Hello,

We sell hiking and canoeing gear and want our own wood camping stove. Our customers cook for two to four people on trips of a week or more. They don't want to carry gas or batteries, so the stove must run on dry twigs picked up at the camp, with as little smoke as possible. We expect to sell 30,000 a year at a middle price.

Packed, the whole stove must go as one bundle into our pouch, which is 150 mm across and 80 mm high inside. It should weigh no more than 400 g. Setting up must need no tools, and there should be no small loose parts to lose in the grass.

It must take pots from 125 to 200 mm across the base, weighing up to 5 kg full. People turn and drag a full pot while they stir, and whatever holds it must not give way. Anything moved by hand in setting up or packing should take no more than 5 N. The pot's base should be no higher than 180 mm above the ground.

We'd like a litre of water to boil within 20 minutes. Cooks must be able to add twigs up to 10 mm thick without taking the pot off.

The stove will stand on level rock, gravel or bare soil, in rain and soot, and be packed away dirty. Nothing may burn off or flake into food. Edges must be safe for bare hands. The parts nearest the embers should come out for cleaning or renewal without tools.

Please propose a design and say how you would make it.

The designer's answer:

**How much fire, and how much fuel**

Heating a litre by 80 K takes about 335 kJ. Over 20 minutes that is 280 W into the pot. If a fifth of the heat reaches the pot, the fire must give 1.4 kW, or roughly 105 g of wood.

At a loose 0.25 g/ml that wood fills 0.42 litre. In a 97 mm bore it would stand 57 mm deep, and with 25 mm above it for the flame the chamber alone would pass the pouch's 80 mm. So I fill about half and feed the rest under the pot. The burn chamber is 98 mm across and 55 mm high, and holds 0.40 litre to the brim.

**Burning the smoke without a fan**

A single pierced can is lightest, but its smoke leaves with little fresh hot air to burn it. A fan needs a battery. I use two walls and natural draught. Air enters low and divides: some rises through the grate, and the rest climbs a gap of about 12 mm around the chamber, warms on its wall and enters through ports above the fuel.

- Intake: 20 windows of 12 mm, about 2,840 mm².
- Grate: 61 holes of 6 mm, about 1,725 mm².
- Upper ports: 24 of 6.5 mm, about 990 mm².

Grate and ports total about 2,720 mm², so the windows don't choke them. A domed crown narrows the flame to a 78 mm throat under the pot.

**Getting it into 80 mm**

A one-piece body fails on height. The 55 mm chamber and 16.5 mm crown leave under 9 mm below the grate, too little for the windows and falling ash. The outer body is therefore two drums, a base 67.5 mm high and a shell 28.7 mm high, which stack for cooking and nest for carrying.

Set up, the flat underside of the shell's bead stands on the base's rolled top rim, and an 8 mm spigot reaches inside. The spigot's end is turned in, so it finds the base from about 3 mm aside. The base bore is 123.2 mm and the shell 122.3 mm, so the shell also slides in from the foot end. There its 128 mm bead stops in the flared foot with the shell's end about 1 mm proud. The chamber stands inside, and the crown lies upside down on top: 67.5 + 1 + 0.6 = about 69 mm.

**Hanging a hot chamber in a cool shell**

Turning the shell's own edge in to carry the chamber would shrink it from 121.5 to 101.5 mm, or 16%, and thin sheet would wrinkle. A separate drawn ledge ring is spot welded inside instead. The crown rests on its top and the chamber's flange in its step, which together close the top of the air gap, metal on metal.

At 600 °C the 106 mm flange grows about 1.1 mm, to 107.1 mm. The flat of the step reaches 107.8 mm, so the flange still lies flat. The 94 mm grate grows about 1.2 mm and has 3 mm of play in the chamber. The crown grows 0.8 mm at 400 °C and has 0.9 mm in the shell.

**Pot rests that lock under load**

Fixed prongs must fit the shell's bore to nest. On a 118 mm circle, the sides of their support triangle lie 30 mm from the centre. A loose cross is one more thing to lose. Three hinged supports put the outer tips on a circle of about 151 mm, with the triangle's sides 38 mm out, and fold into the throat.

Each support turns on a rivet between two lugs. Its heel lands on the crown's brim, 14.2 mm outboard of the rivet, and every tooth is also outboard of the rivet, so the pot presses the heel down. With 16.7 N on a tip 33.2 mm out, the heel carries 16.7 × 33.2 / 14.2 = 39 N and the rivet pulls up on its lugs with 22 N. With friction of 0.5, dragging the pot adds 8.3 N sideways.

The toothed edge rises outward at 18°, so smaller pots sit between higher teeth. A wide pot stands 21 mm above the throat and a 125 mm pot about 16 mm.

**Metal and processes for 30,000 a year**

Everything is stainless steel 304, with no coating to burn off. Base, shell and ledge ring are 0.4 mm, chamber 0.5, crown 0.6, grate 0.8, lugs 1 and supports 2.5 mm.

- **Drums:** pierced flat where they have holes, rolled, butt welded and polished. Rolls bead the shell; dies turn the chamber's flange and lip.
- **Base rims:** curled between rolls. The 7.5 mm posts between windows buckle at about π²EI/L² = 0.53 kN each, or 10.5 kN for all 20. A die closing the foot in one push is estimated to need over twice that.
- **Crown and ledge ring:** one shallow draw each, then trimmed, punched and polished.
- **Grate, lugs and supports:** press tools, then tumbling for the edges. The supports' 2.7 mm rivet holes are drilled, because a punch hardly wider than the sheet is thick would soon break.

The only bought part is a stainless tubular rivet, DIN 7340, 2.5 × 0.3 × 6. Its 4.5 mm grip matches 1 + 2.5 + 1 mm of sheet, so it is rolled down on a solid stack.

**Order of assembly**

1. Rivet each support between its lugs, both feet on a flat plate, until it turns stiffly.
2. Spot weld the three hinges to the crown, heels on the brim.
3. Weld the ledge ring into the shell and polish them together.
4. Set the shell on the base, hang the chamber, drop in the grate and put on the crown.

**Check against the brief**

- **Pouch, 150 × 80 mm:** met for size, 135 × 69 mm with the supports folded level. Folded fully home, their noses add 8 mm and it still fits. With a 63.7 mm shell the chamber would sink 45 mm out of the bundle when it is lifted, and the bundle would have to be put together in the pouch. The ledge of the 28.7 mm shell catches the chamber's flange after 10 mm, so the bundle goes in as one, and the pouch's floor pushes the chamber back up.
- **Mass, 400 g:** met, about 330 g from sheet areas: base 88, shell 39, chamber 71, crown 47, grate 33, ledge ring 21, hinges and supports about 30.
- **Pot height, 180 mm:** met, 123 mm at most.
- **Pots of 125 to 200 mm:** met; the first teeth lie on a 112 mm circle. A wide pot touches only the three outer tips and must be centred.
- **Supports under a 5 kg pot, dragged:** to be tested. In 1.5 mm sheet the worst corner of a support is estimated at 124 MPa, against a minimum yield of about 98 MPa at 400 °C. The supports are therefore 2.5 mm thick. Stress falls at least in proportion to thickness, so the same corner sees 124 × 1.5 / 2.5 = 74 MPa or less. That is at an even 16.7 N. A wide pot 12 mm off centre puts 22 N on one tip, and up to about 97 MPa in the corner. Uneven loads, the lugs and their welds must be worked out before release, and the supports thickened if they fall short.
- **The same pot pushed straight sideways:** met at the base of a centred pot, missed at the handle, at a friction of 0.5. On a 63.7 mm shell even a push at the base would tip the stove before the pot slid: 25 N × 158 mm = 3.95 N m, against 3.5 N m. The 28.7 mm shell leaves 29 mm under the chamber and brings the push down to 25 N × 123 mm = 3.1 N m, against 53.2 N × 66 mm = 3.5 N m. A pot 0.4 N m / 50 N = 8 mm off centre uses up the difference. A pull at the handle has more leverage, and more than 17 mm up the pot it still tips the stove. With a handle 60 mm up, the pot slides first only if friction is below 3.5 N m / 183 mm / 50 N = 0.38. Dragging must be tested with sooty pots to find their friction. Until that is shown, the pot may be turned in place, but must be lifted to move it across. The brief's dragging stays open: the lines between fold-out feet must lie at least 25 N × 183 mm / 53.2 N = 86 mm from the middle, or the buyer must agree to lifting, which he hasn't yet.
- **Rests stay open under the pot:** met, by the heel.
- **Folding force, 5 N:** to be tested. Riveting is set for 2 to 4 N at the tip. All else lies loose, and the whole stove weighs 3.2 N.
- **Boiling time and smoke:** to be tested.
- **10 mm twigs under the pot:** met, with about 16 mm at the smallest pot.
- **No tools, no small loose parts:** met; the smallest loose piece is the 94 mm grate.
- **Renewal near the embers:** met; grate and chamber lift out.
- **Nothing to burn off or flake:** met, by bare stainless; 304 resists scaling to about 870 °C, and the grate is reckoned at 700 °C.
- **Rain, soot and packing dirty:** to be tested. Soot mustn't jam the hinges or the 0.9 mm plays, nor wet ash corrode the chamber and grate, whose heat makes 304 prone to it.
- **Safe edges:** to be tested. The base's rims are rolled; the other edges rely on polishing or tumbling.
- **Middle price:** not costed.

Two more weak spots stay open, and the buyer must be asked about both. Gravity alone holds the stack, so it can't be lifted by the crown. The bottom is open, which saves an ash pan but drops embers on the ground, so it belongs on rock, gravel or bare soil.

design.py (build123d, millimetres) builds the pieces and their assembly, and ends with product, the parts list, where each made piece names the folder of its shop programs. Its other words: bodies: what moves as one, the first standing still; joins: how the copies of a body hold; joints: a tree, each at 0 in the pose drawn; holds_by: the pair that keeps a setting, or hand, or load; loose: taken away before the rest moves; stops: copies that meet at the end of a range; order: each copy with the way it comes from, and how far; show: about six seconds of the product at work; set: formed after fitting; carries: the load of its use; yearly: how many are made in a year; spec: the ratings, loads, sizes and flows of such a product.

FILE: design.py
from math import asin, atan2, cos, degrees, hypot, radians, sin, tan

from build123d import *


SHEET, CHAMBER_T, CROWN_T = 0.4, 0.5, 0.6  # base, shell and ledge ring; burn chamber; crown
PLAY = 0.9  # on the diameter, of the shell in the base and of the crown in the shell

# Base, with a rolled rim at each end
FOOT_D, BASE_D, BASE_H = 135, 124, 67.5
CURL, CURL_SWEEP = 2.8, 300  # across, degrees
FLARE_LOW, FLARE_HIGH, FLARE_R = 6, 16, 8
WINDOWS, WINDOW, WINDOW_R, WINDOW_Z = 20, 12, 1.5, 24

# Shell: the flat underside of its bead stands on the base's top rim, and its spigot reaches into the base
SHELL_D, SHELL_H = BASE_D - 2 * SHEET - PLAY, 28.7
BEAD_D, BEAD_R, BEAD_SLOPE, BLEND_R = 128, 1, 55, 4
SPIGOT, SEAT_R, LEAD, LEAD_H = 8, 0.8, 1.2, 2.5  # its end is turned in, to find the base's mouth

# Ledge ring: the crown stands on its top, and the burn chamber hangs in its step
RECESS, STEP_D, STEP_TOP_D, STEP_H = 2.7, 109, 111.5, 1.7
LEDGE_OPENING, LEDGE_R, SKIRT = 101.5, 1.2, 8.5  # the skirt is welded into the shell

CHAMBER_D, FLANGE_D, FLANGE_R = 98, 106, 1.2
CHAMBER_H, LIP_D, LIP_R = 55, 89, 1.5  # the grate lies loose on the lip
PORTS, PORT, PORT_R, PORT_DROP = 24, 6.5, 1, 7.5
GRATE_D, GRATE_T, GRATE_HOLE, GRATE_PITCH, GRATE_RINGS = 94, 0.8, 6, 10, 4

# Crown
THROAT_D, CROWN_H, TOP_D, TOP_R = 78, 16.5, 94, 2.5
BELLY_D, BELLY_Z, BELLY_R = 105, 9.5, 20
DOME_D, BRIM_R = 109.5, 1.5

# Hinges: the rivet draws both lugs tight on the support, which stays where it is put
HINGES, PIVOT_R, PIVOT_H = 3, 42.3, 8
LUG_T = 1
LUG_W, LUG_BEND_R = 6.6, 1
LUG_FOOT_ANGLE, LUG_FOOT_R = 16, 12

# Pot support: x outward and y up from its rivet. The pot stands outboard of the rivet and presses the heel on the crown's brim.
SUPPORT_T, EYE, EYE_R, TOOTH_R, CORNER_R = 2.5, 3.3, 3.2, 0.75, 1.2
TEETH, TOOTH_PITCH, TOOTH_H, TOOTH_SLOPE, FIRST_TOOTH = 7, 3.45, 2.5, 18, (13.2, 7.5)
BACK, BACK_R, NECK_R = 8, 10, 3
NECK, NOSE, HEEL = (11.7, 4.2), (34.8, 11.5), (18, -20.2)
ARCH, ARCH_R, ARMPIT = (10.8, -11.5), 22, 2.8
SOLE_IN, SOLE_OUT = 13, 15  # the heel's sole, which swings clear of the shell's edge
PIVOT_HOLE = 2.7  # runs on the rivet
CUTOUT, CUTOUT_R = [(7, -2.2), (27.1, 4.7), (16.9, -15.8)], 2

# Tubular rivet DIN 7340, 2.5 x 0.3 x 6, for a grip of 4.5, and its hole in the lugs
RIVET_D, RIVET_WALL, RIVET_HEAD, RIVET_ROLL, RIVET_HOLE = 2.5, 0.3, 3.8, 3.5, 2.6

# How the loose pieces are turned about the stove's axis
BASE_TURN, CHAMBER_TURN, TOP_TURN = -2.3, 6, 100

# The stack. For packing, base and shell are turned over and nested, and the burn chamber stands in them.
# The crown, its supports folded level, closes them upside down: 135 across and 69 high.
SHELL_Z = BASE_H - SPIGOT
CROWN_Z = SHELL_Z + SHELL_H - RECESS
CHAMBER_Z = CROWN_Z - STEP_H + CHAMBER_T - CHAMBER_H
PIVOT_Z = CROWN_Z + CROWN_H + PIVOT_H
SHELL_BORE = SHELL_D - 2 * SHEET
BEAD_CORNER = BEAD_D / 2 - BEAD_R + BEAD_R / tan(radians(BEAD_SLOPE / 2))
CHEEK = SUPPORT_T / 2  # inner face of a lug, from the hinge's middle
GRIP = 2 * (CHEEK + LUG_T)
FOOT_START = CHEEK + LUG_T + LUG_BEND_R

# One face of each round piece, as corners (radius, height, fillet)
BASE_PROFILE = [
    (BASE_D / 2, BASE_H - CURL / 2, 0),
    (BASE_D / 2, FLARE_HIGH, FLARE_R),
    (FOOT_D / 2 - CURL + SHEET, FLARE_LOW, FLARE_R),
    (FOOT_D / 2 - CURL + SHEET, CURL / 2, 0),
]
SHELL_PROFILE = [
    (SHELL_D / 2, SHELL_H, 0),
    (SHELL_D / 2, SPIGOT + (BEAD_CORNER - SHELL_D / 2) * tan(radians(BEAD_SLOPE)), BLEND_R),
    (BEAD_CORNER, SPIGOT, BEAD_R),
    (SHELL_D / 2, SPIGOT, SEAT_R),
    (SHELL_D / 2, LEAD_H, BLEND_R),
    (SHELL_D / 2 - LEAD, 0, 0),
]
LEDGE_PROFILE = [
    (LEDGE_OPENING / 2, SKIRT - STEP_H, 0),
    (STEP_D / 2, SKIRT - STEP_H, LEDGE_R),
    (STEP_TOP_D / 2, SKIRT, LEDGE_R + SHEET),
    (SHELL_BORE / 2, SKIRT, LEDGE_R + SHEET),
    (SHELL_BORE / 2, 0, 0),
]
CHAMBER_PROFILE = [
    (LIP_D / 2, 0, 0),
    (CHAMBER_D / 2, 0, LIP_R),
    (CHAMBER_D / 2, CHAMBER_H - CHAMBER_T, FLANGE_R),
    (FLANGE_D / 2, CHAMBER_H - CHAMBER_T, 0),
]
CROWN_PROFILE = [
    (THROAT_D / 2, CROWN_H, 0),
    (TOP_D / 2, CROWN_H, TOP_R),
    (BELLY_D / 2, BELLY_Z, BELLY_R),
    (DOME_D / 2, CROWN_T, BRIM_R),
    ((SHELL_BORE - PLAY) / 2, CROWN_T, 0),
]


def polar(radius, angle):
    return radius * cos(radians(angle)), radius * sin(radians(angle))


def grate_holes():
    return [(0, 0), *(polar(ring * GRATE_PITCH, 60 * k / ring) for ring in range(1, GRATE_RINGS + 1) for k in range(6 * ring))]


def rounded(corners, close=False):
    """A line through corners (x, y, fillet)."""
    return FilletPolyline([c[:2] for c in corners], radius=[c[2] for c in (corners if close else corners[1:-1])], close=close)


def section(profile, thickness, side=Side.RIGHT, curl=0):
    """The sheet on one side of a profile; both its rims are rolled outward through curl degrees."""
    with BuildSketch(Plane.XZ) as sheet:
        with BuildLine():
            rounded(profile)
            offset(amount=thickness, side=side)
        make_face()
        if curl:
            for (r, z, _), sweep in ((profile[0], -curl), (profile[-1], curl)):
                with BuildLine():
                    inner, outer = [CenterArc((r - thickness + CURL / 2, z), radius, 180, sweep) for radius in (CURL / 2 - thickness, CURL / 2)]
                    Line(inner @ 0, outer @ 0)
                    Line(inner @ 1, outer @ 1)
                make_face()
    return sheet.sketch


def square_hole(radius, z, size, corner):
    """The room of one square air hole in a wall of that radius, on +x."""
    with BuildPart() as hole:
        with BuildSketch(Plane.YZ.offset(radius)):
            with Locations((0, z)):
                RectangleRounded(size, size, corner)
        extrude(amount=size / 4, both=True)
    return hole.part


def make_base():  # its butt seam is polished out
    intake = square_hole(BASE_D / 2, WINDOW_Z, WINDOW, WINDOW_R)
    with BuildPart() as base:
        revolve(section(BASE_PROFILE, SHEET, curl=CURL_SWEEP).faces(), Axis.Z)
        with PolarLocations(0, WINDOWS):
            add(intake, mode=Mode.SUBTRACT)
    return base.part


def make_shell():  # its butt seam and the ledge ring's welds are polished out
    with BuildPart() as shell:
        revolve(section(SHELL_PROFILE, SHEET).faces(), Axis.Z)
    return shell.part


def make_ledge_ring():
    with BuildPart() as ring:
        revolve(section(LEDGE_PROFILE, SHEET).faces(), Axis.Z)
    return ring.part


def make_burn_chamber():  # its butt seam is polished out
    port = square_hole(CHAMBER_D / 2, CHAMBER_H - PORT_DROP, PORT, PORT_R)
    with BuildPart() as chamber:
        revolve(section(CHAMBER_PROFILE, CHAMBER_T, Side.LEFT).faces(), Axis.Z)
        with PolarLocations(0, PORTS):
            add(port, mode=Mode.SUBTRACT)
    return chamber.part


def make_grate():
    with BuildPart() as grate:
        with BuildSketch():
            Circle(GRATE_D / 2)
            with Locations(grate_holes()):
                Circle(GRATE_HOLE / 2, mode=Mode.SUBTRACT)
        extrude(amount=GRATE_T)
    return grate.part


def make_crown():
    with BuildPart() as crown:
        revolve(section(CROWN_PROFILE, CROWN_T).faces(), Axis.Z)
    return crown.part


def lug_foot():
    """Corners (x, y, fillet) of the foot, which follows the throat: out along its outer edge, back along the inner."""
    inner, outer = PIVOT_R - LUG_W / 2, PIVOT_R + LUG_W / 2
    knee = inner * tan(radians(LUG_FOOT_ANGLE / 2))
    ends = [(*polar(r, LUG_FOOT_ANGLE), 0) for r in (outer, inner)]
    return [(outer, FOOT_START, 0), (outer, knee, LUG_FOOT_R), *ends, (inner, knee, LUG_FOOT_R), (inner, FOOT_START, 0)]


def make_left_lug():
    """Its origin is the middle of the crown's top."""
    with BuildPart() as lug:
        with BuildSketch(Plane.YZ.offset(PIVOT_R)):  # bend and cheek
            with BuildLine():
                bend = CenterArc((FOOT_START, LUG_BEND_R + LUG_T), LUG_BEND_R + LUG_T, 270, -90)
                Line(bend @ 1, (CHEEK, PIVOT_H))
                offset(amount=LUG_T, side=Side.RIGHT)
            make_face()
        extrude(amount=LUG_W / 2, both=True)
        with BuildSketch():
            with BuildLine():
                rounded(lug_foot(), close=True)
            make_face()
        extrude(amount=LUG_T)
        with Locations(Location((PIVOT_R, CHEEK + LUG_T / 2, PIVOT_H), (90, 0, 0))):
            Cylinder(LUG_W / 2, LUG_T)
            Hole(RIVET_HOLE / 2, LUG_T)
    return lug.part


def make_right_lug():
    return mirror(make_left_lug(), Plane.XZ)


def support_outline():
    """Corners (x, y, fillet): eye, back, teeth, nose, heel and the arch over the dome."""
    rack = [Vector(FIRST_TOOTH) + Vector(k * TOOTH_PITCH / 2, -(k % 2) * TOOTH_H).rotate(Axis.Z, TOOTH_SLOPE) for k in range(2 * TEETH - 1)]
    brim = CROWN_T - CROWN_H - PIVOT_H
    return [
        (-EYE, -EYE, EYE_R), (-EYE, EYE, EYE_R), (BACK, EYE, BACK_R), (*NECK, NECK_R),
        *[(p.X, p.Y, TOOTH_R) for p in rack],
        (*NOSE, CORNER_R), (*HEEL, CORNER_R), (SOLE_OUT, brim, CORNER_R), (SOLE_IN, brim, CORNER_R),
        (*ARCH, ARCH_R), (ARMPIT, -EYE, CORNER_R),
    ]


def make_pot_support():
    with BuildPart() as support:
        with BuildSketch():
            with BuildLine():
                rounded(support_outline(), close=True)
            make_face()
            with BuildLine():
                FilletPolyline(CUTOUT, radius=CUTOUT_R, close=True)
            make_face(mode=Mode.SUBTRACT)
            Circle(PIVOT_HOLE / 2, mode=Mode.SUBTRACT)
        extrude(amount=SUPPORT_T / 2, both=True)
    return support.part


def make_rivet():
    """As set: the flange bears on z = 0, the other end is rolled over at z = -GRIP."""
    bore = RIVET_D / 2 - RIVET_WALL
    with BuildPart() as rivet:
        with BuildSketch(Plane.XZ):
            with BuildLine():
                Polyline((RIVET_HEAD / 2, RIVET_WALL), (RIVET_HEAD / 2, 0), (RIVET_D / 2, 0), (RIVET_D / 2, -GRIP), (RIVET_ROLL / 2, -GRIP))
                TangentArc((RIVET_ROLL / 2, -GRIP), (bore, -GRIP), tangent=(0, -1))
                rounded([(bore, -GRIP, 0), (bore, RIVET_WALL, RIVET_WALL), (RIVET_HEAD / 2, RIVET_WALL, 0)])
            make_face()
        revolve(axis=Axis.Z)
    return rivet.part


STATIONS = [Rot(0, 0, TOP_TURN + k * 360 / HINGES) for k in range(HINGES)]
PIVOTS = [station * Pos(PIVOT_R, 0, PIVOT_Z) * Rot(90, 0, 0) for station in STATIONS]

if __name__ == "__main__":
    left_lug, right_lug, pot_support, rivet = make_left_lug(), make_right_lug(), make_pot_support(), make_rivet()
    crown_top = Pos(0, 0, CROWN_Z + CROWN_H)
    assembly = Compound(children=[
        Rot(0, 0, BASE_TURN) * make_base(),  # Base-1
        Location((0, 0, SHELL_Z), (0, 0, TOP_TURN)) * make_shell(),  # Shell-1
        Pos(0, 0, CROWN_Z - SKIRT) * make_ledge_ring(),  # Ledge ring-1
        Location((0, 0, CHAMBER_Z), (0, 0, CHAMBER_TURN)) * make_burn_chamber(),  # Burn chamber-1
        Pos(0, 0, CHAMBER_Z + CHAMBER_T) * make_grate(),  # Grate-1
        Pos(0, 0, CROWN_Z) * make_crown(),  # Crown-1
        *[crown_top * station * left_lug for station in STATIONS],  # Left lug
        *[crown_top * station * right_lug for station in STATIONS],  # Right lug
        *[pivot * pot_support for pivot in PIVOTS],  # Pot support
        *[pivot * Pos(0, 0, GRIP / 2) * rivet for pivot in PIVOTS],  # Rivet
    ])

# Folded in, a support's back lies on the edge of the throat.
SETBACK = PIVOT_R - THROAT_D / 2
FOLD = 180 + int(degrees(atan2(PIVOT_H, SETBACK) - asin(EYE / hypot(PIVOT_H, SETBACK))))
LIFT = 40  # the crown and its folded supports are clear of the shell
POT, DRAG = 50, 0.5  # newtons: a full 5 kg pot, which stands on the tips if it is wide; its friction when it is turned
EACH = range(1, HINGES + 1)
AXES = [tuple(Plane(pivot).z_dir) for pivot in PIVOTS]
STAINLESS = {"material": "stainless steel 304", "finish": "stainless steel"}

product = {
    "name": "Nesting wood-gas camping stove",
    "yearly": 30000,
    "pieces": {
        "Base": {"folder": "base", **STAINLESS},
        "Shell": {"folder": "shell", **STAINLESS},
        "Ledge ring": {"folder": "ledge_ring", **STAINLESS},
        "Burn chamber": {"folder": "burn_chamber", **STAINLESS},
        "Grate": {"folder": "grate", **STAINLESS},
        "Crown": {"folder": "crown", **STAINLESS},
        "Left lug": {"folder": "left_lug", **STAINLESS},
        "Right lug": {"folder": "right_lug", **STAINLESS},
        "Pot support": {"folder": "pot_support", **STAINLESS},
        "Rivet": {"bought": "tubular rivet 2.5 x 0.3 x 6, DIN 7340, stainless steel", **STAINLESS, "grams": 0.1, "set": True},
    },
    "bodies": {
        "stove": ["Base-1"],
        "crown": ["Crown-1", *[f"{piece}-{n}" for piece in ("Left lug", "Right lug", "Rivet") for n in EACH]],
        **{f"support {n}": [f"Pot support-{n}"] for n in EACH},
    },
    "joins": [
        ["Shell-1", "Base-1", "rests"],
        ["Ledge ring-1", "Shell-1", "weld"],  # twelve spot welds round the skirt
        ["Burn chamber-1", "Ledge ring-1", "rests"],
        ["Grate-1", "Burn chamber-1", "rests"],
        *[[f"{hand} lug-{n}", "Crown-1", "weld"] for n in EACH for hand in ("Left", "Right")],  # a 3 mm spot weld in the middle of each foot
        *[[f"Rivet-{n}", f"Left lug-{n}", "stake"] for n in EACH],  # rolled down on the solid stack, until 2 to 4 N at the tip fold the support
    ],
    "joints": [
        {"name": "lift", "type": "slide", "on": "stove", "moves": "crown", "at": [0, 0, CROWN_Z], "axis": [0, 0, 1],
         "range": [0, LIFT], "loose": True},  # the crown lies on the ledge like a lid, and is taken off to lay the fire
        *[{"name": f"fold {n}", "type": "hinge", "on": "crown", "moves": f"support {n}", "at": tuple(PIVOTS[n - 1].position),
           "axis": AXES[n - 1], "range": [0, FOLD], "holds_by": [f"Left lug-{n}", f"Pot support-{n}"]} for n in EACH],
    ],
    "stops": [{"joint": f"fold {n}", "at": angle, "between": [f"Pot support-{n}", "Crown-1"]} for n in EACH for angle in (0, FOLD)],
    "order": [
        {"put": ["Base-1"]},
        {"group": "jacket", "steps": [{"put": ["Shell-1"]}, {"put": ["Ledge ring-1"], "from": [0, 0, 1], "travel": 20}]},
        {"put": ["@jacket"], "from": [0, 0, 1], "travel": 20},
        {"put": ["Burn chamber-1"], "from": [0, 0, 1], "travel": 70},
        {"put": ["Grate-1"], "from": [0, 0, 1], "travel": 70},
        *[{"group": f"hinge {n}", "steps": [  # riveted tight with both feet on a flat plate, and then welded on as one
            {"put": [f"Left lug-{n}"]},
            *[{"put": [f"{piece}-{n}"], "from": AXES[n - 1], "travel": 15} for piece in ("Pot support", "Right lug", "Rivet")],
        ]} for n in EACH],
        {"group": "top", "steps": [{"put": ["Crown-1"]}, *[{"put": [f"@hinge {n}"], "from": [0, 0, 1], "travel": 30} for n in EACH]]},
        {"put": ["@top"], "from": [0, 0, 1], "travel": 30},
    ],
    "show": [
        {"move": {f"fold {n}": FOLD for n in EACH}, "seconds": 1.5},
        *[{"move": {"lift": height}, "seconds": 0.8} for height in (LIFT, 0)],
        *[{"move": {f"fold {n}": 0}, "seconds": 1} for n in EACH],
    ],
    "carries": [{"on": [f"Pot support-{n}" for n in EACH], "newtons": POT}],
    "spec": {
        "size": [None, None, 125], "grams": 329,
        "loads": [{"on": f"Pot support-{n}", "newtons": newtons, "way": way, "at": tuple((PIVOTS[n - 1] * Pos(*NOSE)).position)}
                  for n in EACH for newtons, way in ((POT / HINGES, [0, 0, -1]), (DRAG * POT / HINGES, AXES[n - 1]))],
        "hot": {"Grate-1": 700, "Burn chamber-1": 600, "Crown-1": 400},
        "flows": [{"of": "air", "in": [*polar(BASE_D / 2 - 2, BASE_TURN), WINDOW_Z], "out": [0, 0, CROWN_Z + CROWN_H - 2], "bore": 5}],
    },
}
